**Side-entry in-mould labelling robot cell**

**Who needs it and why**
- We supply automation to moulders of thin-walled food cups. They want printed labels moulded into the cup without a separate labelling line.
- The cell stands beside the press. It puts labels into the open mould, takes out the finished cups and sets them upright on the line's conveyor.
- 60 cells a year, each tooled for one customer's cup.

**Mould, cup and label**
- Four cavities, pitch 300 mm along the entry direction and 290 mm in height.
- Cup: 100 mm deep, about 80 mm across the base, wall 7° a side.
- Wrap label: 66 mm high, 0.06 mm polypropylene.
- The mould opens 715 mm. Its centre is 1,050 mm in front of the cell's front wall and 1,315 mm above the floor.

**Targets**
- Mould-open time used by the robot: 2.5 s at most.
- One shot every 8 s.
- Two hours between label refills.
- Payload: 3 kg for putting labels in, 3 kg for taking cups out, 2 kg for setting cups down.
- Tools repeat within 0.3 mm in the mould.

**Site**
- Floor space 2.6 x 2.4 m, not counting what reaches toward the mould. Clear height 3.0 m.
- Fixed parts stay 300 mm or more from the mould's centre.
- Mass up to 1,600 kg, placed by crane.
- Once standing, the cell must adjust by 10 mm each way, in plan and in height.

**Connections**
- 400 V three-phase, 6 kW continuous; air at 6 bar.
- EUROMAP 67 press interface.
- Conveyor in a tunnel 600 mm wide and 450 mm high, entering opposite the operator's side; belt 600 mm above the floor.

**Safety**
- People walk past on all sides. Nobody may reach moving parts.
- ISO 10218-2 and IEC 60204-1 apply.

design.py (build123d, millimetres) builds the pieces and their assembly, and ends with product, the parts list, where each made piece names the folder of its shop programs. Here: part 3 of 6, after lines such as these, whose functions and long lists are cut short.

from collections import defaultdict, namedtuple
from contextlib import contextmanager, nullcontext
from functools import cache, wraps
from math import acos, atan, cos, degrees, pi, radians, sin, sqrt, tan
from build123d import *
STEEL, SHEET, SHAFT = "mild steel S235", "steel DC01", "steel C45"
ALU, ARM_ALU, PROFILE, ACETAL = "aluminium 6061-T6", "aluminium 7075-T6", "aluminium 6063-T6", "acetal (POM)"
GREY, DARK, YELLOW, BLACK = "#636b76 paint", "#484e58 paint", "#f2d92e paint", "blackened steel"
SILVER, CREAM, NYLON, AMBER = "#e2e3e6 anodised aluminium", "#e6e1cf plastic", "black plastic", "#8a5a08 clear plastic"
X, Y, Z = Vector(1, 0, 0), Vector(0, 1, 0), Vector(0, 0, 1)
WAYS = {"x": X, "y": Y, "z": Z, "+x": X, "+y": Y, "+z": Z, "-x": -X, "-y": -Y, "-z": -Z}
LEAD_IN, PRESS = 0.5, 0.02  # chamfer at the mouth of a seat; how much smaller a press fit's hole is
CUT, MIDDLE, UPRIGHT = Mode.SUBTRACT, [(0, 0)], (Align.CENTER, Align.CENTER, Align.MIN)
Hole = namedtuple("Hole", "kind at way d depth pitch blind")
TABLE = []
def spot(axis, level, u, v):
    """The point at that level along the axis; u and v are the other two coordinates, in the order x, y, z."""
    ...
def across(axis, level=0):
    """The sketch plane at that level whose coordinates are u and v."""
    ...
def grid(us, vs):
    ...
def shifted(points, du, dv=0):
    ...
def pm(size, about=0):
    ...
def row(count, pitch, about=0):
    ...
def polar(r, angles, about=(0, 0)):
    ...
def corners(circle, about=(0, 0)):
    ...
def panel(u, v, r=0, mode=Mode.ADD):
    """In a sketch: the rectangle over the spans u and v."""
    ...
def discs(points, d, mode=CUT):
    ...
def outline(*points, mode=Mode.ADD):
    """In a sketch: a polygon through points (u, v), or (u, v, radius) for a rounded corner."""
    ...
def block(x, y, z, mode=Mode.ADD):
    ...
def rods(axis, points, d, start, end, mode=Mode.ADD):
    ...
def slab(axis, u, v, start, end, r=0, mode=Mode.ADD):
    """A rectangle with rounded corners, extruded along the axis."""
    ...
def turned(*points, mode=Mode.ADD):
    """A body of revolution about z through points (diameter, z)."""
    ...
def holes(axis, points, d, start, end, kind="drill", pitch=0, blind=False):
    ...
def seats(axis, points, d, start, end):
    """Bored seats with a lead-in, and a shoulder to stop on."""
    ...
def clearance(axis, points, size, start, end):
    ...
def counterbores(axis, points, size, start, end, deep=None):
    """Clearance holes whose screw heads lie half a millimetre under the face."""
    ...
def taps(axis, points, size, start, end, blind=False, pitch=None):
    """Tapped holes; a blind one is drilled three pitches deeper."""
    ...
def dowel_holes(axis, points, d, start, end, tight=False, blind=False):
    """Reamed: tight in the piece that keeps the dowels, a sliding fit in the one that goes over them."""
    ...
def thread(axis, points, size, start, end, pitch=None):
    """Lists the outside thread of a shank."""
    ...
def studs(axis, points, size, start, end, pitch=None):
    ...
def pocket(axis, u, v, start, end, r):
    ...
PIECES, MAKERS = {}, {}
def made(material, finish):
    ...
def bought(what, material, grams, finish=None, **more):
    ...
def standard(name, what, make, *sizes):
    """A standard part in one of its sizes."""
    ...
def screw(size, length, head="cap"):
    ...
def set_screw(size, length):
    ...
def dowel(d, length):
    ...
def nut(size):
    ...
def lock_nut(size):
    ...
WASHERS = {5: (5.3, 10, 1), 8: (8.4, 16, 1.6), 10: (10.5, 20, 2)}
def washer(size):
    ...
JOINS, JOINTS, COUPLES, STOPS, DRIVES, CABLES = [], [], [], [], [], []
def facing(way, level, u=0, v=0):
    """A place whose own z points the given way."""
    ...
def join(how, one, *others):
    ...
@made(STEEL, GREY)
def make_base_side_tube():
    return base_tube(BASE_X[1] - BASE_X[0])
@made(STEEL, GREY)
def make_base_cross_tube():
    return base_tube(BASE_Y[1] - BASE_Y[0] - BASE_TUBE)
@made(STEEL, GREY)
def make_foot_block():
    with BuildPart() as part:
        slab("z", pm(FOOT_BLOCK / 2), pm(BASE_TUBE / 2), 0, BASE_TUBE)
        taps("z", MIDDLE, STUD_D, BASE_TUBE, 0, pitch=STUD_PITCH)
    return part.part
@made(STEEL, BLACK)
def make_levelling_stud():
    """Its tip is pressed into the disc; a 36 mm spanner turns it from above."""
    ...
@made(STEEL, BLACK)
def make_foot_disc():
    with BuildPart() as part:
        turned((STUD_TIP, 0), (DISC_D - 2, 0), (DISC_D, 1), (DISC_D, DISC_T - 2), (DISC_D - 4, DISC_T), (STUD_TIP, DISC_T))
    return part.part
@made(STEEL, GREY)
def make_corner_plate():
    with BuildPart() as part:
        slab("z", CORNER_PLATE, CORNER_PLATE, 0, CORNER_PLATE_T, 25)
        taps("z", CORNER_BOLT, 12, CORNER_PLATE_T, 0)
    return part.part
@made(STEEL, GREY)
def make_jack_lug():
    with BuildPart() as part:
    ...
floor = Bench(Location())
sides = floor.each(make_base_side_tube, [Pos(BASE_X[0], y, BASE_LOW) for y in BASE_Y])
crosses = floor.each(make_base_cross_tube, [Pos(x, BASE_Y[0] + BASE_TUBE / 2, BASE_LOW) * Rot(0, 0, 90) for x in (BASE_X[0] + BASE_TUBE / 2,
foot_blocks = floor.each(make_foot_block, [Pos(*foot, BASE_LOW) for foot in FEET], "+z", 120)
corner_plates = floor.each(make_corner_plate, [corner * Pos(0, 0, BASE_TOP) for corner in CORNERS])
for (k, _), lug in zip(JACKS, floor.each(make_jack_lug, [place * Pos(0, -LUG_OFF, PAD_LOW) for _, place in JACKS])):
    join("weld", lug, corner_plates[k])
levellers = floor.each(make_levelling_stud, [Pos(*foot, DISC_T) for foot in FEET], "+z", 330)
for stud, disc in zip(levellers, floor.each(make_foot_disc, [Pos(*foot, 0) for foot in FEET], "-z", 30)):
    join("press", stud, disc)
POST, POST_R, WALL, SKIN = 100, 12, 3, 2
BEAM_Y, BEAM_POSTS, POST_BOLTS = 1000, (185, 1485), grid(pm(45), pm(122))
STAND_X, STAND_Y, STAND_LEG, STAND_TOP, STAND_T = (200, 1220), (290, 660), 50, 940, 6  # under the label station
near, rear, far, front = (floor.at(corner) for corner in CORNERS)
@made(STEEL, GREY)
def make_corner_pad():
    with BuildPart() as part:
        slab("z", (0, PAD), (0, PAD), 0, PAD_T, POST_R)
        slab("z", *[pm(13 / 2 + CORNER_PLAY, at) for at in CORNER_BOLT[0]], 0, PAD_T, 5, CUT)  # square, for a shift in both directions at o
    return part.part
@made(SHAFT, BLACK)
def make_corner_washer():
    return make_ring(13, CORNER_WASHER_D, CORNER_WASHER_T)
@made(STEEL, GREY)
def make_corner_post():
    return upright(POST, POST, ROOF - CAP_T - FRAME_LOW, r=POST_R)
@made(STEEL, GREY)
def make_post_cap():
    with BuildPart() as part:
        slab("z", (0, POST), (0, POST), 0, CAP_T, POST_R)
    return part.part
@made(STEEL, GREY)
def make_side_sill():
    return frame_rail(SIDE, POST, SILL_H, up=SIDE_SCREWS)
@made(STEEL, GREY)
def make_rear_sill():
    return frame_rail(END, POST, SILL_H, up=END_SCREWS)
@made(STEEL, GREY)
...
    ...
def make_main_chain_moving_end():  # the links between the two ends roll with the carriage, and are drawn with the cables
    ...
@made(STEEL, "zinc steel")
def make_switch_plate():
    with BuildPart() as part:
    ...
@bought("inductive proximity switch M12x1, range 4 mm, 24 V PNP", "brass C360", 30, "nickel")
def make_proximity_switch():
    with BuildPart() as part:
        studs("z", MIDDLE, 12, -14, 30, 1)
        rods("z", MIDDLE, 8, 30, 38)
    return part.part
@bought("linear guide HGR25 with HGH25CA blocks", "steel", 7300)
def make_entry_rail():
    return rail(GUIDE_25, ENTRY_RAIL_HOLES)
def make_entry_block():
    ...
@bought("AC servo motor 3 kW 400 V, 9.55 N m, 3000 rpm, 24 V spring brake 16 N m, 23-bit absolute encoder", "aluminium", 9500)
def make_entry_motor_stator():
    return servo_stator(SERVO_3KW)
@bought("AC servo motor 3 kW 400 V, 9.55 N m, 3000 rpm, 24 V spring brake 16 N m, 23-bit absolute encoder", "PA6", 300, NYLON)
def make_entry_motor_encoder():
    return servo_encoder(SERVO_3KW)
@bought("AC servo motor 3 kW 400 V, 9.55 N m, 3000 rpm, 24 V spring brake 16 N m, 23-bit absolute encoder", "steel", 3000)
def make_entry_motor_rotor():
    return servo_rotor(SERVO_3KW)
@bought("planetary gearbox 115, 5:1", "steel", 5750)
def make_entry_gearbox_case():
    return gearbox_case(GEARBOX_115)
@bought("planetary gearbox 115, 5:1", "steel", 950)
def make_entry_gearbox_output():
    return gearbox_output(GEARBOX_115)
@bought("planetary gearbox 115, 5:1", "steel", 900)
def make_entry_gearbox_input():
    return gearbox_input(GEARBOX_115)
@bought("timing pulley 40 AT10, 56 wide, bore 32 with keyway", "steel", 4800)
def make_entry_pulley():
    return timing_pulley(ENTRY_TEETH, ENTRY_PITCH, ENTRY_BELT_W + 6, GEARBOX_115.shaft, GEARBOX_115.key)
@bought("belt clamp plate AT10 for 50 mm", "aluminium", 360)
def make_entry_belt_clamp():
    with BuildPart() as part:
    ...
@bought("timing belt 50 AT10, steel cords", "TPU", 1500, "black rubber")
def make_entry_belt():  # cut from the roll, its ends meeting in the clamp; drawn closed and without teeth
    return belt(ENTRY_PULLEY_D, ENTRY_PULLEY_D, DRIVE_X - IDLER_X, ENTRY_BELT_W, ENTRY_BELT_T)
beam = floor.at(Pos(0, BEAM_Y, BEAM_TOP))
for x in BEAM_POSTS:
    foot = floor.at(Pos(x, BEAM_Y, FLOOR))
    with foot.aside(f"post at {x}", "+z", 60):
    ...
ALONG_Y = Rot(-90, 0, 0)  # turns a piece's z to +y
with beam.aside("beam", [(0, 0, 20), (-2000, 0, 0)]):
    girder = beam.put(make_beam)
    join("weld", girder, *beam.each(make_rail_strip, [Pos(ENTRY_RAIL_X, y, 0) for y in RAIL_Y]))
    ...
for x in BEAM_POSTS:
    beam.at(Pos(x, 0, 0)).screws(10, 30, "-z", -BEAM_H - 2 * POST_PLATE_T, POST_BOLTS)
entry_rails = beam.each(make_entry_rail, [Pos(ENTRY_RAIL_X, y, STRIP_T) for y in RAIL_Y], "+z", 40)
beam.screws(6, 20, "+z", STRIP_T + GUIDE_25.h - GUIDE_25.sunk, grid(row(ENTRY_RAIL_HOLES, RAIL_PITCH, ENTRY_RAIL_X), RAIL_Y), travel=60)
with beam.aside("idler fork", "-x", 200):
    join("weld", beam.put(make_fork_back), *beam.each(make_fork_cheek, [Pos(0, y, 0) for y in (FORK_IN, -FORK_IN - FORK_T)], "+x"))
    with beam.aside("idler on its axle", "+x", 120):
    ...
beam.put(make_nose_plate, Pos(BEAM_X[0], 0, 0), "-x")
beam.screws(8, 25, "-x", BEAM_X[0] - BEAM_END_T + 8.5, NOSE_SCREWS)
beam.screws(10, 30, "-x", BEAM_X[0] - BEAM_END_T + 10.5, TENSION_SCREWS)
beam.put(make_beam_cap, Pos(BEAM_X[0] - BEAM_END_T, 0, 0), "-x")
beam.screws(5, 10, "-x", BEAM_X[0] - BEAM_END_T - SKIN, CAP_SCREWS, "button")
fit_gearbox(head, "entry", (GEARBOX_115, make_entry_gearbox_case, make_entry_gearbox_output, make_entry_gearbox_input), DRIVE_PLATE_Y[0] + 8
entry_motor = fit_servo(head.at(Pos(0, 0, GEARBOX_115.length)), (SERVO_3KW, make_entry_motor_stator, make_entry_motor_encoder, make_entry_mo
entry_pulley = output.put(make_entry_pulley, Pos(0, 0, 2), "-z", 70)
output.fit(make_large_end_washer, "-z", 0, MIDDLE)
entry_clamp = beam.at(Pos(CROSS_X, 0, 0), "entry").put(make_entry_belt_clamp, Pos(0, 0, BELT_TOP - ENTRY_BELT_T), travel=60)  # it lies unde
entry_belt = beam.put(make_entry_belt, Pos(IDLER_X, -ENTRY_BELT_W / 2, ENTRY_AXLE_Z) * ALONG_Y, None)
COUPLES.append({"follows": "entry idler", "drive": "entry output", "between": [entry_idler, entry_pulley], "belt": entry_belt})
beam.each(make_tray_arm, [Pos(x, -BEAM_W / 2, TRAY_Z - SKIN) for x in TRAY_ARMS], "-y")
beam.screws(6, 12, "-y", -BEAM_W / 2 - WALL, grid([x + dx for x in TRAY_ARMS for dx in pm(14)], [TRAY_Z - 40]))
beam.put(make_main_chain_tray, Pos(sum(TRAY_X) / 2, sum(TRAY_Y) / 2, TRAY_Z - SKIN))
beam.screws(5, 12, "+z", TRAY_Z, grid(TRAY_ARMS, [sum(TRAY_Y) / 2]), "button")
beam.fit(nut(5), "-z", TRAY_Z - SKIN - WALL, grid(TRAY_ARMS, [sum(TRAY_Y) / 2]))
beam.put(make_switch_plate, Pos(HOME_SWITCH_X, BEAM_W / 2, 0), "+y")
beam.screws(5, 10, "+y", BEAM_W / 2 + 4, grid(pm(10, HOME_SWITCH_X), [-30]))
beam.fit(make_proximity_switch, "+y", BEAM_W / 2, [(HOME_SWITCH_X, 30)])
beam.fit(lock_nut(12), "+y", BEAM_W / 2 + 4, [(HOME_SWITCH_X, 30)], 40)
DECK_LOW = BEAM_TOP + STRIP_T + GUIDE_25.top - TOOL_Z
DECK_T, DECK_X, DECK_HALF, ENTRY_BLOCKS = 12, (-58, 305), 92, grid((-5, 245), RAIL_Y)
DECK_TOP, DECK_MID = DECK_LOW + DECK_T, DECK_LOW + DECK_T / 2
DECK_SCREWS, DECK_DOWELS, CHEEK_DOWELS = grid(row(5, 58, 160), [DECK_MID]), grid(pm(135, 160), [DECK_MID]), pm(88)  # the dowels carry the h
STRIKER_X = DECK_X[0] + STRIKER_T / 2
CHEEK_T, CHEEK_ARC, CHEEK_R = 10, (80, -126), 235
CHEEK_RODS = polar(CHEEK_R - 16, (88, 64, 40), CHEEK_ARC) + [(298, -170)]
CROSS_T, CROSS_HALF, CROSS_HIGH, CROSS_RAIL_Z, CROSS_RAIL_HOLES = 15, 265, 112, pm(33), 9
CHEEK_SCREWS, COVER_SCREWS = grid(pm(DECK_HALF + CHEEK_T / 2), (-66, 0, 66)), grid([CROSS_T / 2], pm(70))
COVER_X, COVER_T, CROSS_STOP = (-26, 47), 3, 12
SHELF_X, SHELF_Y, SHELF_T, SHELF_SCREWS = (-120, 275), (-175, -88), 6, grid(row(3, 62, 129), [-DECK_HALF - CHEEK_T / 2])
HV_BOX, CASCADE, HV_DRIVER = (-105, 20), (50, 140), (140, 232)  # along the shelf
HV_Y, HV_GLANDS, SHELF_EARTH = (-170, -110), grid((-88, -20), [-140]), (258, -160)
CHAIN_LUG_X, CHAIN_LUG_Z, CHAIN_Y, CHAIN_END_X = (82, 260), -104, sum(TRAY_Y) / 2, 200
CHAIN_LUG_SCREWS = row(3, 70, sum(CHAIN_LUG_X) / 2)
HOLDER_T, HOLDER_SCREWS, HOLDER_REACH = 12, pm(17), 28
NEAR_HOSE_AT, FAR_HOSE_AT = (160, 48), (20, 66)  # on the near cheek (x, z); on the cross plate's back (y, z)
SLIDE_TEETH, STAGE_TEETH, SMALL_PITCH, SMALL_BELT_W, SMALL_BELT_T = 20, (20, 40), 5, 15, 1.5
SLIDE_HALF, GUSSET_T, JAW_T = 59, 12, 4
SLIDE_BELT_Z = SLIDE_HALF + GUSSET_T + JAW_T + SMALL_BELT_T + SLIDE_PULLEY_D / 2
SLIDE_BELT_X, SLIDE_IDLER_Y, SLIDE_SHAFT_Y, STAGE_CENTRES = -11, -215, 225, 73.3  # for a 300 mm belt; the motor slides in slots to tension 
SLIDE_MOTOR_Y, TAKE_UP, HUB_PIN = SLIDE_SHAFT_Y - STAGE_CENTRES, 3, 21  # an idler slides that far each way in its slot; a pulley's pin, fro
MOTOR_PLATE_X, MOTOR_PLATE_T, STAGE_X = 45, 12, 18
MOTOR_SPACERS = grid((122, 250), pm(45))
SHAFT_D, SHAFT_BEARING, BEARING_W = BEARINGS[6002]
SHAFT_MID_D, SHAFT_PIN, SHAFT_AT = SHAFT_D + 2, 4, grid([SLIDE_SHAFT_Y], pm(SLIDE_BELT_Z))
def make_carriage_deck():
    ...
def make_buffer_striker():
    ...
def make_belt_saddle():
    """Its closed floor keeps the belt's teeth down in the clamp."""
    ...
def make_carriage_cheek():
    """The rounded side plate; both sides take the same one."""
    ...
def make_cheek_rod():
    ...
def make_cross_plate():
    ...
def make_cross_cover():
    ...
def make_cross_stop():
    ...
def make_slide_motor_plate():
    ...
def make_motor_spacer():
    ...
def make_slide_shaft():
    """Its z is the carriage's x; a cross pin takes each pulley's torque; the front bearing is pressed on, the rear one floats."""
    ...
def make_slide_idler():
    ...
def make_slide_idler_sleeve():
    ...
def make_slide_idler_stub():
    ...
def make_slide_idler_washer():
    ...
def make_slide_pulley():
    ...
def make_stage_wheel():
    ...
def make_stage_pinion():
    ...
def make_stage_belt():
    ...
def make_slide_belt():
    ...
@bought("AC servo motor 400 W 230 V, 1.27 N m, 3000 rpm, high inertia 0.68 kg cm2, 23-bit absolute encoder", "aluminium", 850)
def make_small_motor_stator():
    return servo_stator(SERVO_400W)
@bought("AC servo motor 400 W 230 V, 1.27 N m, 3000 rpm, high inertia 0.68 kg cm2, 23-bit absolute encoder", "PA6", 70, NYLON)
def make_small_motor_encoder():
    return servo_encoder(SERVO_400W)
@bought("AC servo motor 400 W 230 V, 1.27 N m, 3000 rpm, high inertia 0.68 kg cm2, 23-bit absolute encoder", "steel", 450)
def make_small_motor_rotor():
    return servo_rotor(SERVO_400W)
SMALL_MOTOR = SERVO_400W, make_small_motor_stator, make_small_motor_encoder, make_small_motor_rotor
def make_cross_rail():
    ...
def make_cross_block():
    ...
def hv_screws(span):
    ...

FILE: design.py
@made(ALU, SILVER)
def make_generator_shelf():
    with BuildPart() as part:
        slab("z", SHELF_X, SHELF_Y, -SHELF_T, 0, 6)
        clearance("z", SHELF_SCREWS, 5, -SHELF_T, 0)
        clearance("z", hv_screws(HV_BOX) + hv_screws(CASCADE) + hv_screws(HV_DRIVER), 4, -SHELF_T, 0)
        holes("z", HV_GLANDS, 22, -SHELF_T, 0)
        taps("z", [SHELF_EARTH], 5, 0, -SHELF_T)  # bare metal under the earth leads
    return part.part


def potted_unit(span, height, glands=()):
    with BuildPart() as part:
        slab("z", span, HV_Y, 0, height, 3)
        taps("z", hv_screws(span), 4, 0, 10)
        if glands:
            rods("z", glands, 17, -26, 0)
    return part.part


@bought("high-voltage distributor 20 kV, four outlets with 100 megohm resistors", "PC", 450, "#e8e6e4 plastic")
def make_charge_distributor():
    return potted_unit(HV_BOX, 80, HV_GLANDS)


@bought("charging generator 20 kV 0.4 mA, cascade", "PC", 280, "#e4e6ee plastic")
def make_charge_cascade():
    return potted_unit(CASCADE, 45)


@bought("charging generator driver 24 V 30 W", "aluminium", 220, "#1f4f9c paint")
def make_charge_driver():
    return potted_unit(HV_DRIVER, 45)


@made(ALU, SILVER)
def make_chain_lug():
    with BuildPart() as part:
        with BuildSketch():
            outline((CHAIN_LUG_X[0], -DECK_HALF - CHEEK_T), (CHAIN_LUG_X[0], -130, 10), (CHAIN_END_X - 50, TRAY_Y[0] + 4, 10), (CHAIN_LUG_X[1], TRAY_Y[0] + 4, 10), (CHAIN_LUG_X[1], -DECK_HALF - CHEEK_T))
        extrude(amount=12)
        taps("y", grid(CHAIN_LUG_SCREWS, [6]), 5, -DECK_HALF - CHEEK_T, -DECK_HALF - CHEEK_T - 13, blind=True)
        taps("z", shifted(END_LINK_SCREWS, CHAIN_END_X, CHAIN_Y), 4, 12, 0)
    return part.part


@made(ALU, SILVER)
def make_hose_holder():
    """Screwed by its edge on y = 0."""
    with BuildPart() as part:
        with BuildSketch(Plane.XY.offset(-HOLDER_T / 2)):
            outline((-23, 0), (23, 0), (23, HOLDER_REACH + 20, 12), (-23, HOLDER_REACH + 20, 12))
        extrude(amount=HOLDER_T)
        taps("z", [(0, HOLDER_REACH)], 25, HOLDER_T / 2, -HOLDER_T / 2, pitch=1.5)
        taps("y", grid(HOLDER_SCREWS, [0]), 5, 0, 13, blind=True)
    return part.part


@bought("conduit fitting M25x1.5 for 26 mm corrugated hose", "PA6", 22, NYLON)
def make_hose_fitting():
    with BuildPart() as part:
        turned((19, -HOLDER_T), (25, -HOLDER_T), (25, 0), (35, 0), (35, 9), (33, 9), (33, 40), (30, 44), (26.5, 44), (26.5, 6), (19, 6))
        thread("z", MIDDLE, 25, 0, -HOLDER_T, 1.5)
    return part.part


def diamond_pin(d):
    """Its head is relieved along x, and bears on two lands 1 wide."""
    waist, tip = d / 2 - 0.5, d / 2 + 0.7
    with BuildPart() as part:
        rods("z", MIDDLE, d, 0, 10)
        with BuildSketch(Plane.XY.offset(10)):
            Circle((d - 0.02) / 2)
            outline((waist, 0), (0, tip), (-waist, 0), (0, -tip), mode=Mode.INTERSECT)
        extrude(amount=10)
    return part.part


@bought("diamond dowel pin 6 x 20, hardened and ground, shank m6, head f7", "steel", 4)
def make_diamond_pin():
    return diamond_pin(6)


@bought("diamond dowel pin 5 x 20, hardened and ground, shank m6, head f7", "steel", 3)
def make_small_diamond_pin():
    return diamond_pin(5)


def fit_locating_pins(bench, way, level, points, d=6):
    """For two holes far apart: a round dowel, and a diamond pin that is relieved toward it."""
    one, other = (spot(way, level, *p) for p in points)
    diamond = {5: make_small_diamond_pin, 6: make_diamond_pin}[d]
    return bench.unit([(dowel(d, 20), facing(way, level, *points[0])), (diamond, Plane(other, x_dir=one - other, z_dir=WAYS[way]).location)], way, 30)


def fit_hose_holder(bench, place, up=1):
    """Gives the place of its fitting, whose z points up."""
    holder = bench.at(place)
    holder.put(make_hose_holder, way="+y", travel=20)
    return holder.at(facing("+z" if up > 0 else "-z", up * HOLDER_T / 2, 0, HOLDER_REACH))


carriage = floor.at(Pos(CROSS_X, BEAM_Y, TOOL_Z), "entry")
carriage.joint("entry", "slide", "frame", "+x", (120, 0, DECK_LOW), range=list(ENTRY_RANGE))
for x in ENTRY_BLOCKS[::2][::-1]:
    carriage.each(make_entry_block, [Pos(x[0], y, DECK_LOW - GUIDE_25.top) for y in RAIL_Y], "-x", 700)
nose_post = beam.at(Pos(BEAM_X[0] - BEAM_END_T / 2, 0, 0))
nose_post.put(make_buffer_post)
nose_post.screws(6, 45, "+z", BUFFER_Z[0] + 4, grid([0], BUFFER_SCREWS))
buffers = nose_post.fit(make_buffer, "+x", BEAM_END_T / 2, [(0, BUFFER_Z[0])], 20)
TAIL_STOP_X = CROSS_X + ENTRY_RANGE[1] + DECK_X[1] - BEAM_X[1] - BEAM_END_T  # the deck's rear edge at the end of its range, from the tail post
buffers += tail_post.fit(make_tail_absorber, "+x", TAIL_STOP_X, [(0, BUFFER_Z[1])], 70)
tail_post.fit(make_tail_absorber_nut, "+x", BEAM_END_T, [(0, BUFFER_Z[1])], 90)
carriage.put(make_belt_saddle)
deck = carriage.put(make_carriage_deck)
carriage.screws(6, 18, "+z", DECK_TOP, [hole for at in ENTRY_BLOCKS for hole in block_holes(GUIDE_25, *at)])
carriage.screws(5, 55, "+z", DECK_TOP, CLAMP_SCREWS)
striker = carriage.put(make_buffer_striker, Pos(STRIKER_X, 0, DECK_LOW), "-x", 40)
carriage.screws(6, 25, "+z", DECK_TOP, grid([STRIKER_X], BUFFER_SCREWS))
STOPS.extend({"joint": "entry", "at": at, "between": list(pair)} for at, *pair in zip(ENTRY_RANGE, (striker, deck), buffers))
COUPLES.append({"follows": "entry output", "drive": "entry", "ratio": 360 / (ENTRY_TEETH * ENTRY_PITCH), "between": [entry_pulley, entry_clamp], "belt": entry_belt})

CHEEK_OUT = DECK_HALF + CHEEK_T
for way in ("-y", "+y"):
    join("press", deck, *fit_locating_pins(carriage, way, WAYS[way].Y * (DECK_HALF - 10), DECK_DOWELS))
with carriage.aside("near cheek", "-y", 60):
    near_cheek = carriage.put(make_carriage_cheek, Pos(0, -CHEEK_OUT, 0))
    carriage.put(make_chain_lug, Pos(0, 0, CHAIN_LUG_Z), "-y")
    near_socket = fit_hose_holder(carriage, Pos(NEAR_HOSE_AT[0], -CHEEK_OUT, NEAR_HOSE_AT[1]) * Rot(0, 0, 180))
    carriage.screws(5, 20, "+y", -DECK_HALF, grid(CHAIN_LUG_SCREWS, [CHAIN_LUG_Z + 6]) + [(NEAR_HOSE_AT[0] + dx, NEAR_HOSE_AT[1]) for dx in HOLDER_SCREWS])
    carriage.put(make_generator_shelf, Pos(0, 0, DECK_LOW), "-z")
    carriage.screws(5, 16, "-z", DECK_LOW - SHELF_T, SHELF_SCREWS)
far_cheek = carriage.put(make_carriage_cheek, Pos(0, DECK_HALF, 0), "+y")
for cheek, y in zip((near_cheek, far_cheek), pm(DECK_HALF + CHEEK_T / 2)):
    join("press", cheek, *fit_locating_pins(carriage, "-x", CROSS_T + 10, grid([y], CHEEK_DOWELS), 5))
anchor, towed = beam.at(Pos(MAIN_ANCHOR_X, sum(TRAY_Y) / 2, TRAY_Z)), carriage.at(Pos(CHAIN_END_X, CHAIN_Y, CHAIN_LUG_Z + 12))
floor.step([anchor.copy(make_main_chain_fixed_end, Location()), towed.copy(make_main_chain_moving_end, Location())], "+z", 40)
for end in (anchor, towed):
    end.screws(4, 12, "+z", 3, END_LINK_SCREWS, "button")
anchor.fit(nut(4), "-z", -SKIN, END_LINK_SCREWS)
carriage.screws(5, 6, "+z", DECK_LOW, [SHELF_EARTH])
carriage.each(make_cheek_rod, [facing("+y", 0, *at) for at in CHEEK_RODS], "+x", 25)
for side, way in ((-1, "-y"), (1, "+y")):
    carriage.screws(6, 25, way, side * CHEEK_OUT, DECK_SCREWS)
    carriage.screws(6, 20, way, side * CHEEK_OUT, CHEEK_RODS)

for make, span in ((make_charge_distributor, HV_BOX), (make_charge_cascade, CASCADE), (make_charge_driver, HV_DRIVER)):
    carriage.put(make, Pos(0, 0, DECK_LOW), "+z", 30)
    carriage.screws(4, 14, "-z", DECK_LOW - SHELF_T, hv_screws(span))

ALONG_X = Plane((0, 0, 0), x_dir=Y, z_dir=X).location  # turns a piece's z to +x, and its x to +y
FORWARD = Plane((0, 0, 0), x_dir=Y, z_dir=-X).location
slide_drives = {}
with carriage.aside("cross drive", "-x", 200):
    carriage.put(make_cross_plate)
    carriage.each(make_cross_rail, [Pos(0, 0, z) * FORWARD for z in CROSS_RAIL_Z], "-x")
    carriage.screws(4, 20, "-x", GUIDE_15.sunk - GUIDE_15.h, grid(row(CROSS_RAIL_HOLES, RAIL_PITCH), CROSS_RAIL_Z))
    carriage.fit(make_motor_spacer, "+x", CROSS_T, MOTOR_SPACERS)
    for name, z in zip(("take-out", "insertion"), pm(SLIDE_BELT_Z)):
        line, turning = carriage.at(Pos(0, SLIDE_SHAFT_Y, z) * ALONG_X), f"{name} shaft"
        inner, outer = fit_bearing(line, 6002, Pos(0, 0, CROSS_T - BEARING_W), turning, "entry", "+z")
        line.joint(turning, "hinge", "entry", "+z", (0, 0, CROSS_T))
        spindle = line.at(body=turning)
        shaft = spindle.put(make_slide_shaft, way="+z", travel=60)
        join("press", outer, "Cross plate-1")
        join("press", inner, shaft)
        wheel = spindle.put(make_stage_wheel, Pos(0, 0, STAGE_X - 0.5), "+z", 50)
        join("press", shaft, *spindle.fit(dowel(SHAFT_PIN, 28), "-x", 14, [(0, STAGE_X + HUB_PIN)], 30))
        pulley = spindle.put(make_slide_pulley, Pos(0, 0, SLIDE_BELT_X - SMALL_BELT_W - 0.5), "-z", 40)
        join("press", shaft, *spindle.fit(dowel(SHAFT_PIN, 24), "-x", 12, [(0, SLIDE_BELT_X - SMALL_BELT_W + HUB_PIN)], 26))
        stub = carriage.at(Pos(0, SLIDE_IDLER_Y, z) * FORWARD)
        stub.put(make_slide_idler_stub, travel=30)
        stub.fit(washer(8), "-z", -CROSS_T, MIDDLE)
        stub.fit(nut(8), "-z", -CROSS_T - WASHERS[8][2], MIDDLE)
        roller = fit_idler(stub.at(Pos(0, 0, -SLIDE_BELT_X - 1.5)), f"{name} idler", make_slide_idler, make_slide_idler_sleeve, 688, SMALL_BELT_W + 3)
        stub.fit(make_slide_idler_washer, "+z", SMALL_BELT_W - SLIDE_BELT_X + 1.5, MIDDLE)
        stub.screws(4, 10, "+z", SMALL_BELT_W - SLIDE_BELT_X + 3, MIDDLE, "button")
        slide_drives[name] = {"shaft": shaft, "wheel": wheel, "pulley": pulley, "roller": roller, "line": line, "z": z}
    for d in slide_drives.values():
        d["stage"] = carriage.put(make_stage_belt, Pos(STAGE_X, SLIDE_MOTOR_Y, d["z"]) * ALONG_X, None)
    with carriage.aside("motor plate", "+x", 60):
        plate = carriage.put(make_slide_motor_plate, Pos(MOTOR_PLATE_X, 0, 0))
        for name, d in slide_drives.items():
            join("press", fit_bearing(d["line"], 6002, Pos(0, 0, MOTOR_PLATE_X), f"{name} shaft", "entry", "-z")[1], plate)
    carriage.screws(6, 20, "+x", MOTOR_PLATE_X + MOTOR_PLATE_T, MOTOR_SPACERS)
    for name, d in slide_drives.items():  # the pinion goes through the plate into the belt; the motor is drawn back and clamped
        seat = carriage.at(Pos(MOTOR_PLATE_X + MOTOR_PLATE_T, SLIDE_MOTOR_Y, d["z"]) * ALONG_X)
        with seat.aside(f"{name} motor", "+z", 60):
            d["motor"] = fit_servo(seat, SMALL_MOTOR, f"{name} rotor")
            rotor = carriage.at(Pos(STAGE_X - 0.5, SLIDE_MOTOR_Y, d["z"]) * ALONG_X, f"{name} rotor")
            d["pinion"] = rotor.put(make_stage_pinion, way="-z", travel=40)
            rotor.fit(set_screw(4, 6), "-x", -13, [(0, 21.5)], 12)
        seat.joint(f"{name} rotor", "hinge", "entry", "+z")
        seat.screws(5, 30, "+z", SERVO_EAR, corners(SERVO_400W.circle), travel=130)
        for y, z in corners(SERVO_400W.circle):
            for make, level in ((washer(5), -MOTOR_PLATE_T), (nut(5), -MOTOR_PLATE_T - WASHERS[5][2])):
                seat.put(make, facing("-z", level, y, z), [(0, 0, -9), (-60, 0, 0) if y < 0 else (0, 8 if z > 0 else -8, 0), (-110, 0, 0)])
        COUPLES.append({"follows": f"{name} rotor", "drive": f"{name} shaft", "between": [d["pinion"], d["wheel"]], "belt": d["stage"]})
        drive(name, d["motor"], 1.27, STAGE_TEETH[1] / STAGE_TEETH[0], SLIDE_TEETH * SMALL_PITCH / 2 / pi, 1000)
    far_socket = fit_hose_holder(carriage, Pos(CROSS_T, *FAR_HOSE_AT) * Rot(0, 0, -90))
    carriage.screws(5, 20, "-x", 5.5, [(FAR_HOSE_AT[0] + dy, FAR_HOSE_AT[1]) for dy in HOLDER_SCREWS])
carriage.screws(5, 20, "-x", 5.5, CHEEK_SCREWS)


# ================================================================ the twin arms; x and z as on the carriage, y from the slide's outer edge inward
# Both slides run on the same rails and meet on a rubber bumper. At work they keep 3 from the outer stops and 4 from the bumper,
# which leaves each a stroke of 121 for a cup 100 deep; the label slide has its whole 200 once the other has moved out by 4.
LABEL_Y, TAKE_OUT_Y, INSERTION_RANGE, TAKE_OUT_RANGE, BUMPER_T = 862, 1197, (-115, 85), (-81, 56), 6
OVERTRAVEL, CLOSED = 3, {"insertion": 9, "take-out": -68}
OPEN = {"insertion": INSERTION_RANGE[0] + OVERTRAVEL, "take-out": TAKE_OUT_RANGE[1] - OVERTRAVEL}
SLIDE_L, SLIDE_T = 124, 12
SLIDE_X = (-GUIDE_15.top - SLIDE_T, -GUIDE_15.top)
SLIDE_MID = sum(SLIDE_X) / 2
SLIDE_BLOCKS = grid(pm(31, SLIDE_L / 2), CROSS_RAIL_Z)
SLIDE_HOLES = [hole for at in SLIDE_BLOCKS for hole in block_holes(GUIDE_15, *at)]
SLIDE_SCREWS, GUSSET_SCREWS, GUSSET_TIES = grid([SLIDE_MID], row(3, 33)), grid([SLIDE_MID], (31, 62)), (-70, -115)
SLIDE_DOWELS, ARM_EARTH = grid([SLIDE_MID], pm(50)), (-163, 0)
JAW_Y, JAW_X, JAW_TEETH = (55, 135), (-41, -1.5), 16  # eight teeth hold each end of the belt
JAW_SCREWS, JAW_TIES = grid([SLIDE_MID], row(3, 21, 97)), grid([-6.5], row(3, 32, sum(JAW_Y) / 2))
BRACKET_X, BRACKET_HALF, BRACKET_T, BRACKET_WINDOW = (-180, -28), 120, 12, ((-140, -56), pm(46))
ARM_T, ARM_ROOT, ARM_TIP, ARM_HALF, ARM_FLARE, ROOT_HALF = 20, -142, -940, 55, -320, 116
Side = namedtuple("Side", "screws dowels socket valve manifold")  # places (x, z) at an arm's root; the take-out side is turned over about x
LABEL_SIDE = Side(grid([-161], row(4, 60)), grid([-161], pm(60)), (-192, 50), (-104, -88), (-108, 96))
TAKE_OUT_SIDE = Side(grid((-202, -165), pm(38)), grid([-184], pm(18)), (-252, -46), (-98, -30), (-100, 30))
TOOL_X, TOOL_W, TOOL_H, TOOL_T = -730, 420, 412, 12
CAVITY_PITCH = (300, 290)
CAVITIES = grid(pm(CAVITY_PITCH[0] / 2), pm(CAVITY_PITCH[1] / 2))
TOOL_SCREWS, TOOL_DOWELS = grid(row(4, 120), pm(30)), [(-100, 30), (100, -30)]
TOOL_SPARES = [at for at in grid(row(10, 40), pm(30)) if at not in TOOL_SCREWS + TOOL_DOWELS]
TOOL_EYES = grid(row(7, 60), [0])
FLANGE, FLANGE_T, FLANGE_SCREWS = 116, 12, grid(pm(47), pm(47))
MANDREL_ROOT, MANDREL_TIP, MANDREL_L, RING_AT, RING_CORD = 112, 78, 138, (55, 91, 124), 5
MANDREL_SCREWS, PIN_AT, PIN_D, TIP_MOUTH, TIP_BORE, TIP_DEEP = polar(48, (30, 150, 270)), (0, 22), 6, 66, 56, 28
CONE = degrees(atan((MANDREL_ROOT - MANDREL_TIP) / 2 / MANDREL_L))
# The label laps over itself and covers the suction holes and the two outer rings, which charge it; the first ring only centres the mandrel
LABEL_AT, LIVE_RINGS, CONTACT_L, RING_PROUD, PIN_FOOT = (66, 132), RING_AT[1:], (16, 12), 0.25, 82
SUCTION_AT, SUCTION_D, SUCTION_ANGLES = (76, 100), 1, row(9, 40, 270)  # two rows of fine holes, with one at the bottom
PIN_END, PIN_CAP_WALL = MANDREL_L - 9, 2.5
CHAMBER_D, CHAMBER_DEEP, SPIGOT_D, SPIGOT_H, FLANGE_DOWELS, LEAD_Z = (76, 68), (70, 104), 82, 3, grid(pm(50), [0]), -7
TAKE_W, TAKE_H, TAKE_T, CUP_PORT, CUP_BRIDGE = 420, 380, 10, 50, pm(33)
UNIT_SCREWS = pm(24)


def mandrel_d(z):
    return MANDREL_ROOT + (MANDREL_TIP - MANDREL_ROOT) * z / MANDREL_L


def ring_bore(z):
    return round(mandrel_d(z) - 2 * (RING_CORD - RING_PROUD), 1)


@made(ALU, SILVER)
def make_slide_plate():
    with BuildPart() as part:
        slab("x", (0, SLIDE_L), pm(SLIDE_HALF), *SLIDE_X)
        counterbores("x", SLIDE_HOLES, 4, *SLIDE_X)
        taps("y", SLIDE_SCREWS, 6, 0, 10, blind=True)
        dowel_holes("y", SLIDE_DOWELS, 5, 0, 10, tight=True, blind=True)
        for side in (-1, 1):
            taps("z", GUSSET_SCREWS, 5, side * SLIDE_HALF, side * (SLIDE_HALF - 12), blind=True)
    return part.part


@made(ALU, SILVER)
def make_slide_gusset():
    """About its middle plane, so that it serves above and below."""
    with BuildPart() as part:
        with BuildSketch(Plane.XY.offset(-GUSSET_T / 2)):
            outline((SLIDE_X[1], 0), (SLIDE_X[1], SLIDE_L), (-48, SLIDE_L, 4), (-135, 18, 4), (-135, 0))
            discs([(-72, 46)], 30)
        extrude(amount=GUSSET_T)
        clearance("z", GUSSET_SCREWS, 5, *pm(GUSSET_T / 2))
        taps("z", JAW_SCREWS, 4, *pm(GUSSET_T / 2))
        taps("y", grid(GUSSET_TIES, [0]), 5, 0, 12, blind=True)
    return part.part


@made(STEEL, BLACK)
def make_slide_belt_jaw():
    """Its ends are cut back for the gusset's screw, and to pass the other slide."""
    neck, ear = SLIDE_X[1] + 1, (GUSSET_SCREWS[1][1] + 7, SLIDE_L)
    with BuildPart() as part:
        with BuildSketch():
            panel((neck, JAW_X[1]), JAW_Y, 2)
            panel(JAW_X, ear, 2)
        extrude(amount=JAW_T)
        clearance("z", JAW_SCREWS, 4, JAW_T, 0)
        taps("z", JAW_TIES, 4, JAW_T, 0)
    return part.part


@made("rubber NBR", "black rubber")
def make_slide_bumper():
    with BuildPart() as part:
        slab("y", pm(5, SLIDE_MID), pm(50), SLIDE_L, SLIDE_L + BUMPER_T)
    return part.part


@bought("belt clamp plate AT5 for 15 mm", "aluminium", 30)
def make_slide_belt_clamp():
    with BuildPart() as part:
        block(JAW_X, JAW_Y, (0, JAW_T))
        for y in row(JAW_TEETH, SMALL_PITCH, sum(JAW_Y) / 2):
            block((SLIDE_BELT_X - SMALL_BELT_W - 0.5, SLIDE_BELT_X + 0.5), pm(1.3, y), (0, 1.2), CUT)
        clearance("z", JAW_SCREWS + JAW_TIES, 4, JAW_T, 0)
    return part.part


def mirrored(*half):
    """In a sketch: an outline from its upper half."""
    outline(*half, *[(u, -v, *r) for u, v, *r in half[::-1]])


def bracket(side, half, window=None):
    with BuildPart() as part:
        with BuildSketch(across("y")):
            mirrored(*half)
            if window:
                panel(*window, 8, CUT)
        extrude(amount=BRACKET_T)
        clearance("y", SLIDE_SCREWS, 6, -BRACKET_T, 0)
        counterbores("y", side.screws, 6, -BRACKET_T, 0)
        counterbores("y", grid(GUSSET_TIES, pm(SLIDE_HALF + GUSSET_T / 2)), 5, -BRACKET_T, 0)
        holes("y", side.dowels, 6.02, -BRACKET_T, 0, "ream")
        dowel_holes("y", SLIDE_DOWELS, 5, -BRACKET_T, 0)
        taps("y", [ARM_EARTH], 5, -BRACKET_T, 0)  # bare metal under the earth lead
        taps("y", [(x + dx, z) for x, z in (side.valve, side.manifold) for dx in UNIT_SCREWS], 4, -BRACKET_T, 0)
    return part.part


@made(ALU, SILVER)
def make_label_bracket():
    ear, neck = SLIDE_X[0] + 2, SLIDE_HALF + GUSSET_T
    return bracket(LABEL_SIDE, [(BRACKET_X[0], BRACKET_HALF, 4), (ear, BRACKET_HALF, 4), (ear, neck + 10, 8), (BRACKET_X[1], neck + 2)], BRACKET_WINDOW)


@made(ALU, SILVER)
def make_take_out_bracket():
    neck = SLIDE_HALF + GUSSET_T + 2
    return bracket(TAKE_OUT_SIDE, [(-215, ARM_HALF, 4), (-160, ARM_HALF, 20), (-135, neck, 10), (BRACKET_X[1], neck)])


def arm_blade(side, half):
    with BuildPart() as part:
        with BuildSketch(across("y")):
            mirrored((ARM_TIP, ARM_HALF, 6), *half)
            discs(shifted(TOOL_EYES, TOOL_X), 30)
            discs(grid(row(5, 50, -374), [0]), 28)
        extrude(amount=-ARM_T)
        pocket("y", (-512, -230), pm(37), 0, 2, 7)
        taps("y", shifted(TOOL_SCREWS, TOOL_X) + side.screws, 6, 0, ARM_T)
        holes("y", shifted(TOOL_DOWELS, TOOL_X) + side.dowels, 6 - PRESS, 0, ARM_T, "ream")
        clearance("y", shifted(TOOL_SPARES, TOOL_X) + grid(row(6, 40, -377), pm(29)), 5, 0, ARM_T)
        counterbores("y", shifted(grid(HOLDER_SCREWS, [0]), *side.socket), 5, 0, ARM_T)
        if side is TAKE_OUT_SIDE:
            taps("x", grid([ARM_T / 2], pm(20)), 4, ARM_TIP, ARM_TIP + 10, blind=True)
    return part.part


@made(ARM_ALU, SILVER)
def make_label_arm():
    return arm_blade(LABEL_SIDE, [(ARM_FLARE, ARM_HALF, 120), (-172, ROOT_HALF, 20), (ARM_ROOT, ROOT_HALF, 4)])


@made(ARM_ALU, SILVER)
def make_take_out_arm():
    return arm_blade(TAKE_OUT_SIDE, [(ARM_ROOT, ARM_HALF, 4)])


@made(ARM_ALU, SILVER)
def make_label_plate():
    with BuildPart() as part:
        with BuildSketch(across("y")):
            panel(pm(TOOL_W / 2), pm(TOOL_H / 2), 14)
            discs(TOOL_EYES, 30)
            discs(grid(row(5, 76), pm(70)), 38)
            discs(grid(pm(45), pm(140)), 60)
            discs(CAVITIES, 30)
        extrude(amount=TOOL_T)
        counterbores("y", TOOL_SCREWS, 6, -TOOL_T, 0)
        holes("y", TOOL_DOWELS, 6.02, -TOOL_T, 0, "ream")
        clearance("y", TOOL_SPARES, 5, -TOOL_T, 0)
        taps("y", [hole for at in CAVITIES for hole in shifted(FLANGE_SCREWS, *at)], 5, -TOOL_T, 0)
        dowel_holes("y", [hole for at in CAVITIES for hole in shifted(FLANGE_DOWELS, *at)], 5, -TOOL_T, 0, tight=True)
    return part.part


@made(ACETAL, "#ecebe6 plastic")
def make_mandrel_flange():
    """Insulates the mandrel from the plate and closes its chamber; the charging lead passes through it with its insulation on, potted in silicone."""
    with BuildPart() as part:
        slab("z", pm(FLANGE / 2), pm(FLANGE / 2), -FLANGE_T, 0, 12)
        counterbores("z", FLANGE_SCREWS, 5, 0, -FLANGE_T)
        counterbores("z", MANDREL_SCREWS, 5, -FLANGE_T, 0)
        seats("z", MIDDLE, SPIGOT_D + 0.05, 0, -SPIGOT_H)
        dowel_holes("z", FLANGE_DOWELS, 5, 0, -FLANGE_T)
        taps("z", MIDDLE, 12, -FLANGE_T, -SPIGOT_H)
        holes("z", [PIN_AT], 16, 0, LEAD_Z - 2.6, "counterbore", blind=True)
        taps("y", [(0, LEAD_Z)], 6, FLANGE / 2, FLANGE / 2 - 14)
        holes("y", [(0, LEAD_Z)], 5, FLANGE / 2, PIN_AT[1])
    return part.part


@made(ACETAL, CREAM)
def make_mandrel():
    """The cup's inside, less the label. It is hollow, and the vacuum reaches the label through fine holes in its wall; the spigot is on -z."""
    with BuildPart() as part:
        turned((0, CHAMBER_DEEP[1]), (CHAMBER_D[1], CHAMBER_DEEP[1]), (CHAMBER_D[0], CHAMBER_DEEP[0]), (CHAMBER_D[0], -SPIGOT_H), (SPIGOT_D - 1, -SPIGOT_H), (SPIGOT_D, 0.5 - SPIGOT_H),
               (SPIGOT_D, 0), (MANDREL_ROOT, 0), (MANDREL_TIP, MANDREL_L), (TIP_MOUTH, MANDREL_L),
               (TIP_MOUTH, MANDREL_L - 6), (TIP_BORE, MANDREL_L - 10), (TIP_BORE, MANDREL_L - TIP_DEEP), (0, MANDREL_L - TIP_DEEP))
        for z in RING_AT:
            turned((ring_bore(z), z - 2.6), (MANDREL_ROOT, z - 2.6), (MANDREL_ROOT, z + 2.6), (ring_bore(z), z + 2.6), mode=CUT)
        taps("z", MANDREL_SCREWS, 5, 0, 14, blind=True)
        holes("z", [PIN_AT], PIN_D + 0.1, MANDREL_L - TIP_DEEP, CHAMBER_DEEP[1])
        for z in SUCTION_AT:
            for x, y in polar(1, SUCTION_ANGLES):
                radial(Vector(x, y, 0), z, SUCTION_D, mandrel_d(z) / 2 + 0.2, mandrel_d(z) / 2 - 9.6)
        for z, inside in zip(LIVE_RINGS, (CHAMBER_D[1], TIP_BORE - 1)):
            taps("y", [(0, z)], 4, ring_bore(z) / 2 + 0.2, inside / 2)
    return part.part


def radial(out, z, d, start, end):
    """A hole toward the z axis, between two radii."""
    at = out * start + Z * z
    with Locations(Plane(at, z_dir=-out).location):
        Cylinder(d / 2, start - end, align=UPRIGHT, mode=CUT)
    TABLE.append(Hole("drill", at, -out, d, start - end, 0, False))


@made("brass C360", "brass")
def make_charging_pin():
    """Carries the high voltage to two rings, whose contact screws hold it. Its foot, where the lead is soldered on, lies 94 from the earthed plate."""
    with BuildPart() as part:
        turned((0, PIN_FOOT), (PIN_D, PIN_FOOT), (PIN_D, PIN_END - 1), (PIN_D - 2, PIN_END), (0, PIN_END))
    return part.part


@bought("silicone insulating cap for a 6 mm pin, 30 kV", "silicone", 2, "#7a2e20 rubber")
def make_charging_pin_cap():
    """Keeps the pin from sparking to the cavity's floor. It is bedded in silicone, which also covers the contact screw that pierces it."""
    floor, top, outside = MANDREL_L - TIP_DEEP, PIN_END + PIN_CAP_WALL, PIN_D + 2 * PIN_CAP_WALL
    with BuildPart() as part:
        turned((PIN_D, floor), (outside, floor), (outside, top - 1), (outside - 2, top), (0, top), (0, PIN_END), (PIN_D, PIN_END))
        rods("y", [(0, LIVE_RINGS[1])], 4, 0, outside, CUT)
    return part.part


def make_o_ring(bore, cord):
    with BuildPart() as part:
        Torus((bore + cord) / 2, cord / 2)
    return part.part

def o_ring(z):
    """Drawn as it is stretched into its groove. A live ring conducts so little that a pinhole in the label draws no spark."""
    kind = "static-dissipative rubber ring, 1 gigohm," if z in LIVE_RINGS else "insulating rubber ring"
    make = standard(f"Mandrel ring {round(ring_bore(z) + 0.1)}", f"{kind} {round(ring_bore(z)) - 3} x {RING_CORD}", make_o_ring, ring_bore(z), RING_CORD)
    PIECES[make.name] |= {"material": "silicone", "grams": 7, "finish": "black rubber"}
    return make


@bought("sealed nylon elbow M6 for a 30 kV lead", "PA6", 8, NYLON)
def make_charging_plug():
    with BuildPart() as part:
        rods("z", MIDDLE, 9.6, 0, 14)
        slab("x", pm(4.8), (12, 30), -12, 14, 3)
        studs("z", MIDDLE, 6, 0, -12)
    return part.part


@bought("plastic push-in fitting M12 for 8 mm tube", ACETAL, 4, "white plastic")
def make_vacuum_fitting():
    with BuildPart() as part:
        turned((6, -9), (12, -9), (12, 0), (17, 0), (17, 16), (14, 16), (14, 24), (8.1, 24), (8.1, 8), (6, 8))
        thread("z", MIDDLE, 12, 0, -9)
    return part.part


@made(ARM_ALU, "#b9bbbe anodised aluminium")
def make_take_out_plate():
    with BuildPart() as part:
        with BuildSketch(across("y")):
            panel(pm(TAKE_W / 2), pm(TAKE_H / 2), 40)
            discs(TOOL_EYES, 30)
            discs(CAVITIES, CUP_PORT)
            discs(grid(row(3, 82), pm(132)), 56)
        extrude(amount=TAKE_T)
        clearance("y", TOOL_SCREWS, 6, -TAKE_T, 0)
        holes("y", TOOL_DOWELS, 6.02, -TAKE_T, 0, "ream")
        taps("y", [(x, z + dz) for x, z in CAVITIES for dz in CUP_BRIDGE], 4, -TAKE_T, 0)
    return part.part


@made(ALU, "#b9bbbe anodised aluminium")
def make_cup_bridge():
    with BuildPart() as part:
        slab("y", pm(11), pm(41), -6, 0, 5)
        clearance("y", grid([0], CUP_BRIDGE), 4, -6, 0)
        taps("y", MIDDLE, 12, -6, 0, pitch=1)
    return part.part


@bought("spring stem M12x1 for suction cups, 10 mm stroke, with tube fitting", "brass C360", 38, "nickel")
def make_spring_stem():
    with BuildPart() as part:
        turned((4, -28), (10, -28), (10, -12), (12, -12), (12, 0), (16, 0), (16, 5), (8, 5), (8, 19), (12, 19), (12, 25), (4, 25))
        thread("z", MIDDLE, 12, 0, -12, 1)
        taps("z", MIDDLE, 5, 25, 18)
    return part.part


def suction_cup(d, high=25):
    """One and a half bellows on an M5 nipple."""
    with BuildPart() as part:
        turned((2.5, -5), (5, -5), (5, 0), (11, 0), (11, 7), (0.9 * d, 12), (0.55 * d, 17), (d, high - 1), (d, high), (d - 2, high), (0.4 * d, 17.5), (0.7 * d, 12), (2.5, 8))
        thread("z", MIDDLE, 5, 0, -5)
    return part.part


@bought("bellows suction cup 30, silicone, M5", "silicone", 9, "#dfe3e6 plastic")
def make_suction_cup():
    return suction_cup(30)


@bought("photoelectric sensor 24 V, parts-out check", "PC", 45, "#e6c92a plastic")
def make_tip_sensor():
    with BuildPart() as part:
        slab("y", (-36, 0), pm(30), 0, ARM_T, 4)
        counterbores("x", grid([ARM_T / 2], pm(20)), 4, -36, 0, 23)
    return part.part


@bought("vacuum valve 3/2 with digital vacuum switch, 24 V", "PC", 190, "#6a6e76 plastic")
def make_vacuum_switch():
    with BuildPart() as part:
        slab("y", pm(54), pm(29), -30, 0, 3)
        counterbores("y", grid(UNIT_SCREWS, [0]), 4, -30, 0, 18)
    return part.part


@bought("vacuum manifold, one inlet, four outlets", "aluminium", 60)
def make_vacuum_manifold():
    with BuildPart() as part:
        block(pm(31), (-18, 0), pm(18))
        rods("x", grid([-9], pm(9)), 12, -43, 43)
        counterbores("y", grid(UNIT_SCREWS, [0]), 4, -18, 0, 6)
    return part.part


OUTWARD = Plane((0, 0, 0), x_dir=X, z_dir=-Y).location  # turns a piece's z to -y, and its y up
label = floor.at(Pos(CROSS_X, LABEL_Y, TOOL_Z), "insertion")
take_out = floor.at(Pos(CROSS_X, TAKE_OUT_Y, TOOL_Z) * Rot(180, 0, 0), "take-out")
arm_sockets, outer_blocks, slide_plates = {}, {}, {}
for arm, side, stroke, up in ((label, LABEL_SIDE, INSERTION_RANGE, 1), (take_out, TAKE_OUT_SIDE, TAKE_OUT_RANGE, -1)):
    name, d, jaw_z = arm.body, slide_drives[arm.body], SLIDE_HALF + GUSSET_T
    arm.joint(name, "slide", "entry", "+y" if up > 0 else "-y", (-GUIDE_15.h, SLIDE_L / 2, 0), range=list(stroke), **({"after": {"take-out": 4}} if up > 0 else {}))
    for y in pm(31, SLIDE_L / 2)[::-1]:
        outer_blocks[name] = arm.each(make_cross_block, [Pos(0, y, z) * FORWARD for z in CROSS_RAIL_Z], "-y", 260)
    with arm.aside(f"{name} slide", "-x", 100):
        slide_plates[name] = arm.put(make_slide_plate)
        join("press", slide_plates[name], *arm.fit(dowel(5, 16), "-y", 8, SLIDE_DOWELS))
        if up > 0:
            bumper = arm.put(make_slide_bumper, way="+y", travel=20)
            join("glue", slide_plates[name], bumper)
        arm.each(make_slide_gusset, [Pos(0, 0, z) for z in pm(SLIDE_HALF + GUSSET_T / 2)], "-x", 120)
        arm.screws(5, 20, "+z", jaw_z, GUSSET_SCREWS, "button")
        arm.screws(5, 20, "-z", -jaw_z, GUSSET_SCREWS, "button")
    arm.screws(4, 12, "-x", SLIDE_X[0] + 4.5, SLIDE_HOLES)
    arm.put(make_slide_belt_jaw, Pos(0, 0, jaw_z), [(0, 0, 4), (-50, 0, 0)])
    band = carriage.put(make_slide_belt, Pos(SLIDE_BELT_X - SMALL_BELT_W, SLIDE_IDLER_Y, d["z"]) * ALONG_X, None)
    clamp = arm.put(make_slide_belt_clamp, Pos(0, 0, jaw_z + JAW_T + SMALL_BELT_T), "-x", 50)
    arm.each(screw(4, 10), [Pos(*at, jaw_z + 2 * JAW_T + SMALL_BELT_T) for at in JAW_TIES], [(0, 0, 12), (-100, 0, 0)])
    arm.screws(4, 20, "+z", jaw_z + 2 * JAW_T + SMALL_BELT_T, JAW_SCREWS)
    COUPLES.append({"follows": f"{name} shaft", "drive": name, "ratio": up * 360 / (SLIDE_TEETH * SMALL_PITCH), "between": [d["pulley"], clamp], "belt": band})
    COUPLES.append({"follows": f"{name} idler", "drive": f"{name} shaft", "between": [d["roller"], d["pulley"]], "belt": band})
    arm.put(make_label_bracket if up > 0 else make_take_out_bracket, way="-y", travel=40)
    arm.screws(6, 20, "-y", -BRACKET_T, SLIDE_SCREWS)
    arm.screws(5, 10, "-y", -BRACKET_T, [ARM_EARTH], "button")
    arm.screws(5, 16, "-y", 5.5 - BRACKET_T, grid(GUSSET_TIES, pm(SLIDE_HALF + GUSSET_T / 2)))
    with arm.aside(f"{name} arm", "-x", 100):
        blade = arm.put(make_label_arm if up > 0 else make_take_out_arm)
        arm_sockets[name] = fit_hose_holder(arm, Pos(side.socket[0], ARM_T, side.socket[1]), up)
        arm.screws(5, 25, "-y", 5.5, shifted(grid(HOLDER_SCREWS, [0]), *side.socket))
    join("press", blade, *arm.fit(dowel(6, 20), "-y", 10, side.dowels))
    arm.screws(6, 16, "-y", 6.5 - BRACKET_T, side.screws)
    tool = arm.at(Pos(TOOL_X, 0, 0))
    tool.put(make_label_plate if up > 0 else make_take_out_plate, way="-y", travel=40)
    join("press", blade, *fit_locating_pins(tool, "-y", 10, TOOL_DOWELS))
    tool.screws(6, 16 if up > 0 else 20, "-y", 6.5 - TOOL_T if up > 0 else -TAKE_T, TOOL_SCREWS)
    for make, (x, z) in ((make_vacuum_switch, side.valve), (make_vacuum_manifold, side.manifold)):
        arm.put(make, Pos(x, -BRACKET_T, z), "-y", 30)
        arm.screws(4, 20, "-y", -BRACKET_T - 12, grid(pm(UNIT_SCREWS[1], x), [z]))

STOPS.extend({"joint": name, "at": at, "between": [bumper, slide_plates["take-out"]]} for name, at in (("insertion", INSERTION_RANGE[1]), ("take-out", TAKE_OUT_RANGE[0])))

for k, (x, z) in enumerate(CAVITIES):
    core = label.at(Pos(TOOL_X + x, -TOOL_T - FLANGE_T, z) * OUTWARD)
    join("press", "Label plate-1", *core.fit(dowel(5, 20), "+z", -FLANGE_T - 10, FLANGE_DOWELS))
    with core.aside(f"mandrel {k + 1}", "+z", 60):
        core.put(make_mandrel)
        electrode = core.put(make_charging_pin, Pos(*PIN_AT), "+z", 60)  # the pin and the spigot go in with silicone grease, which seals them
        join("glue", electrode, core.put(make_charging_pin_cap, Pos(*PIN_AT), "+z", 30))
        for level, length in zip(LIVE_RINGS, CONTACT_L):
            core.fit(set_screw(4, length), "+y", PIN_AT[1] + PIN_D / 2 + length, [(0, level)])
        for level in RING_AT:
            core.put(o_ring(level), Pos(0, 0, level), travel=MANDREL_L)
        core.put(make_mandrel_flange, way="-z", travel=30)
        core.screws(5, 18, "-z", 5.5 - FLANGE_T, MANDREL_SCREWS)
        core.fit(make_vacuum_fitting, "-z", -FLANGE_T, MIDDLE)
        core.put(make_charging_plug, Pos(0, FLANGE / 2, LEAD_Z) * ALONG_Y, "+y", 20)
    core.screws(5, 16, "+z", -5.5, FLANGE_SCREWS)
    bridge = take_out.at(Pos(TOOL_X + x, -TAKE_T, z))
    bridge.put(make_cup_bridge, way="-y")
    bridge.screws(4, 14, "-y", -6, grid([0], CUP_BRIDGE))
    bridge.fit(make_spring_stem, "-y", -6, MIDDLE)
    bridge.fit(lock_nut(12), "+y", 0, MIDDLE, 40)
    bridge.fit(make_suction_cup, "-y", -31, MIDDLE)
for socket in (near_socket, far_socket, *arm_sockets.values()):
    socket.put(make_hose_fitting, travel=15)
take_out.put(make_tip_sensor, Pos(ARM_TIP, 0, 0), "-x")
take_out.screws(4, 20, "-x", ARM_TIP - 13, grid([ARM_T / 2], pm(20)))

for turn, name, at in ((0, "insertion", INSERTION_RANGE[0]), (180, "take-out", TAKE_OUT_RANGE[1])):
    end = carriage.at(Rot(turn, 0, 0) * Pos(0, -CROSS_HALF, 0))
    with end.aside(f"{name} cover", "-y", 40):
        cover, pad = end.put(make_cross_cover), end.put(make_cross_stop, way="+y")
    join("glue", cover, pad)
    STOPS.append({"joint": name, "at": at, "between": [outer_blocks[name][0], pad]})
    end.screws(5, 10, "-y", -COVER_T, COVER_SCREWS, "button")


# ================================================================ label station; x and z from a row of mandrels at home, y as on the floor
# Two tiers of gravity magazines, each on a drawer. Suction cups draw the lowest labels, carry them under the mandrels and press them on;
# two jaws then close round each mandrel and lay the label on its cone, where the vacuum takes it.
# Magazines and pick heads lean by the cone's angle, so that the label lies parallel to the mandrel's underside; their sizes are taken before that tilt.
STATION_Y, STATION_HIGH = (255, 696), 640
LEVELS, TIERS = ("lower", "upper"), [TOOL_Z + z for z in pm(CAVITY_PITCH[1] / 2)]
STACK_X, STACK_Y, STACK_LOW, STACK_H = pm(CAVITY_PITCH[0] / 2), 380, -round(mandrel_d(sum(LABEL_AT) / 2) / 2, 1), 70
TILT = Pos(0, STACK_Y, STACK_LOW) * Rot(-CONE, 0, 0) * Pos(0, -STACK_Y, -STACK_LOW)
LABEL_R = [round(mandrel_d(z) / 2 / sin(radians(CONE)), 1) for z in LABEL_AT[::-1]]  # the mandrel's cone laid flat, with a lap of 1.2 at the seam
LABEL_HALF, LABEL_LIP, LABEL_APEX = round(180 * sin(radians(CONE)), 1) + 0.1, 3, STACK_Y - sum(LABEL_R) / 2
GUIDE_D, GUIDE_L = 12, 95
GUIDES = (polar(LABEL_R[0] - GUIDE_D / 2 - 0.3, pm(12, 90), (0, LABEL_APEX)) + polar(LABEL_R[1] + GUIDE_D / 2 + 0.3, pm(12, 90), (0, LABEL_APEX))
          + polar(sum(LABEL_R) / 2, pm(LABEL_HALF + 1, 90), (0, LABEL_APEX)))
TIER_Y, TIER_T, TIER_SCREWS, FENCE_SCREWS, FENCE_T = (305, 432), 10, (325, 412), pm(90), 10
TIER_MID, FANNING_JET = STACK_LOW - TIER_T / 2, (105, STACK_LOW + 6)
RUNNER_Y, RUNNER_T, RUNNER_SCREWS, DRAWER_STROKE = (272, 522), 12.7, (290, 400, 505), 180  # pulled out, the stacks are clear of the feeder above
COLLAR_Y, COLLAR_T, COLLAR_L, COLLAR_D, COLLAR_SCREWS = 580, 10, 35, 114, polar(50, (30, 150, 270))
COLLAR_BAR_SCREWS, IRON_AT = (-30, 35), INSERTION_RANGE[0] + 2
TRANSFER_STROKE, PICK_STROKE = 300, 30
TRANSFER_X, TRANSFER_Y, TRANSFER_LOW, TRANSFER_END, SHUTTLE_Y = 76, (270, 690), -195, 20, (295, 365)
BAR_Y, BAR_T, BAR_HALF = (TRANSFER_Y[0] + TRANSFER_END / 2, TRANSFER_Y[1] - TRANSFER_END / 2), 12, 15
TRANSFER_SCREWS = grid(pm(30, TRANSFER_X), BAR_Y)
PICK_HALF, PICK_BAR_T, PICK_BAR_HALF, CUP_H, CARRY_Z = (18, 42), 10, 40, 23, STACK_LOW - PICK_STROKE  # the label is carried at CARRY_Z
PICK_TOP = CARRY_Z - CUP_H - PICK_BAR_T
PICK_LOW = PICK_TOP - 84
SHUTTLE_SCREWS, PICK_SCREWS, PICK_BAR_SCREWS = grid((301, 313), (-186, -158)), grid(pm(14, STACK_Y), (PICK_TOP - 71, PICK_TOP - 29)), grid(pm(9), pm(30, STACK_Y))
PICK_CUPS = grid(STACK_X, pm(20, STACK_Y))
# The wrap grippers, from the middle of the label as it is carried
WRAP_HALF, WRAP_Z, WRAP_PIVOT, WRAP_SCREWS = (15, 7.5), (-75, -17), (11, -21), grid(pm(9), [-CUP_H - PICK_BAR_T / 2])
FINGER_HALF, FINGER_L, FINGER_SCREWS = 3, 18, grid([0], (9, 15))
WRAP_JAW_HALF, WRAP_JAW_T, WRAP_JAW_GAP, WRAP_JAW_TIP = 20, 6, 0.4, 3
ISLAND_SCREWS = grid(pm(70), [0])
STACKER_VALVE_Z = 540  # on the valve panel's back: it switches the pump's vacuum to the stacker's cups
STACKER_VALVE_SCREWS = grid(UNIT_SCREWS, [STACKER_VALVE_Z])


def label_fan(inset, mode=Mode.ADD):
    """In a sketch: the label's outline, that much smaller all round."""
    inner, outer = LABEL_R[0] + inset, LABEL_R[1] - inset
    half = LABEL_HALF - degrees(inset / sum(LABEL_R) * 2)
    low, high = (polar(r, (90 - half, 90, 90 + half), (0, LABEL_APEX)) for r in (inner, outer))
    fan = Face(Wire([Edge.make_three_point_arc(*high), Edge.make_line(high[2], low[2]), Edge.make_three_point_arc(*low[::-1]), Edge.make_line(low[0], high[0])]))
    add(fan.fillet_2d(3, fan.vertices()), mode=mode)


def tilted(points):
    """Where points (y, z) of a magazine or a pick head lie once it leans."""
    places = [(TILT * Pos(0, y, z)).position for y, z in points]
    return [(round(p.Y, 2), round(p.Z, 2)) for p in places]


@made(ALU, SILVER)
def make_station_wall():
    """Stands on z = 0."""
    rows = [z - STAND_TOP for z in TIERS]
    with BuildPart() as part:
        with BuildSketch(across("x", -STATION_WALL / 2)):
            outline((STATION_Y[0], 0), (STATION_Y[1], 0), (STATION_Y[1], rows[1] - 170, 10), (620, rows[1] - 120, 20), (620, STATION_HIGH, 20), (STATION_Y[0], STATION_HIGH, 20))
            for z in rows:
                panel((320, 550), (z - 170, z - 85), 20, CUT)
                panel((320, 550), (z - 15, z + 60), 20, CUT)
        extrude(amount=STATION_WALL)
        for z in rows:
            clearance("x", shifted(tilted(grid(RUNNER_SCREWS, [TIER_MID])), 0, z), 4, *pm(STATION_WALL / 2))
            clearance("x", shifted(grid([COLLAR_Y + COLLAR_T / 2], COLLAR_BAR_SCREWS) + bar_screws(), 0, z), 5, *pm(STATION_WALL / 2))
        taps("z", [(0, y) for _, y in STATION_SCREWS[:3]], 5, 0, 13, blind=True)
    return part.part


def bar_screws():
    return grid([y + dy for y in BAR_Y for dy in pm(8)], [TRANSFER_LOW - BAR_T / 2])


def end_taps(points):
    for side in (-1, 1):
        taps("x", points, 5, side * STATION_HALF, side * (STATION_HALF - 12), blind=True)
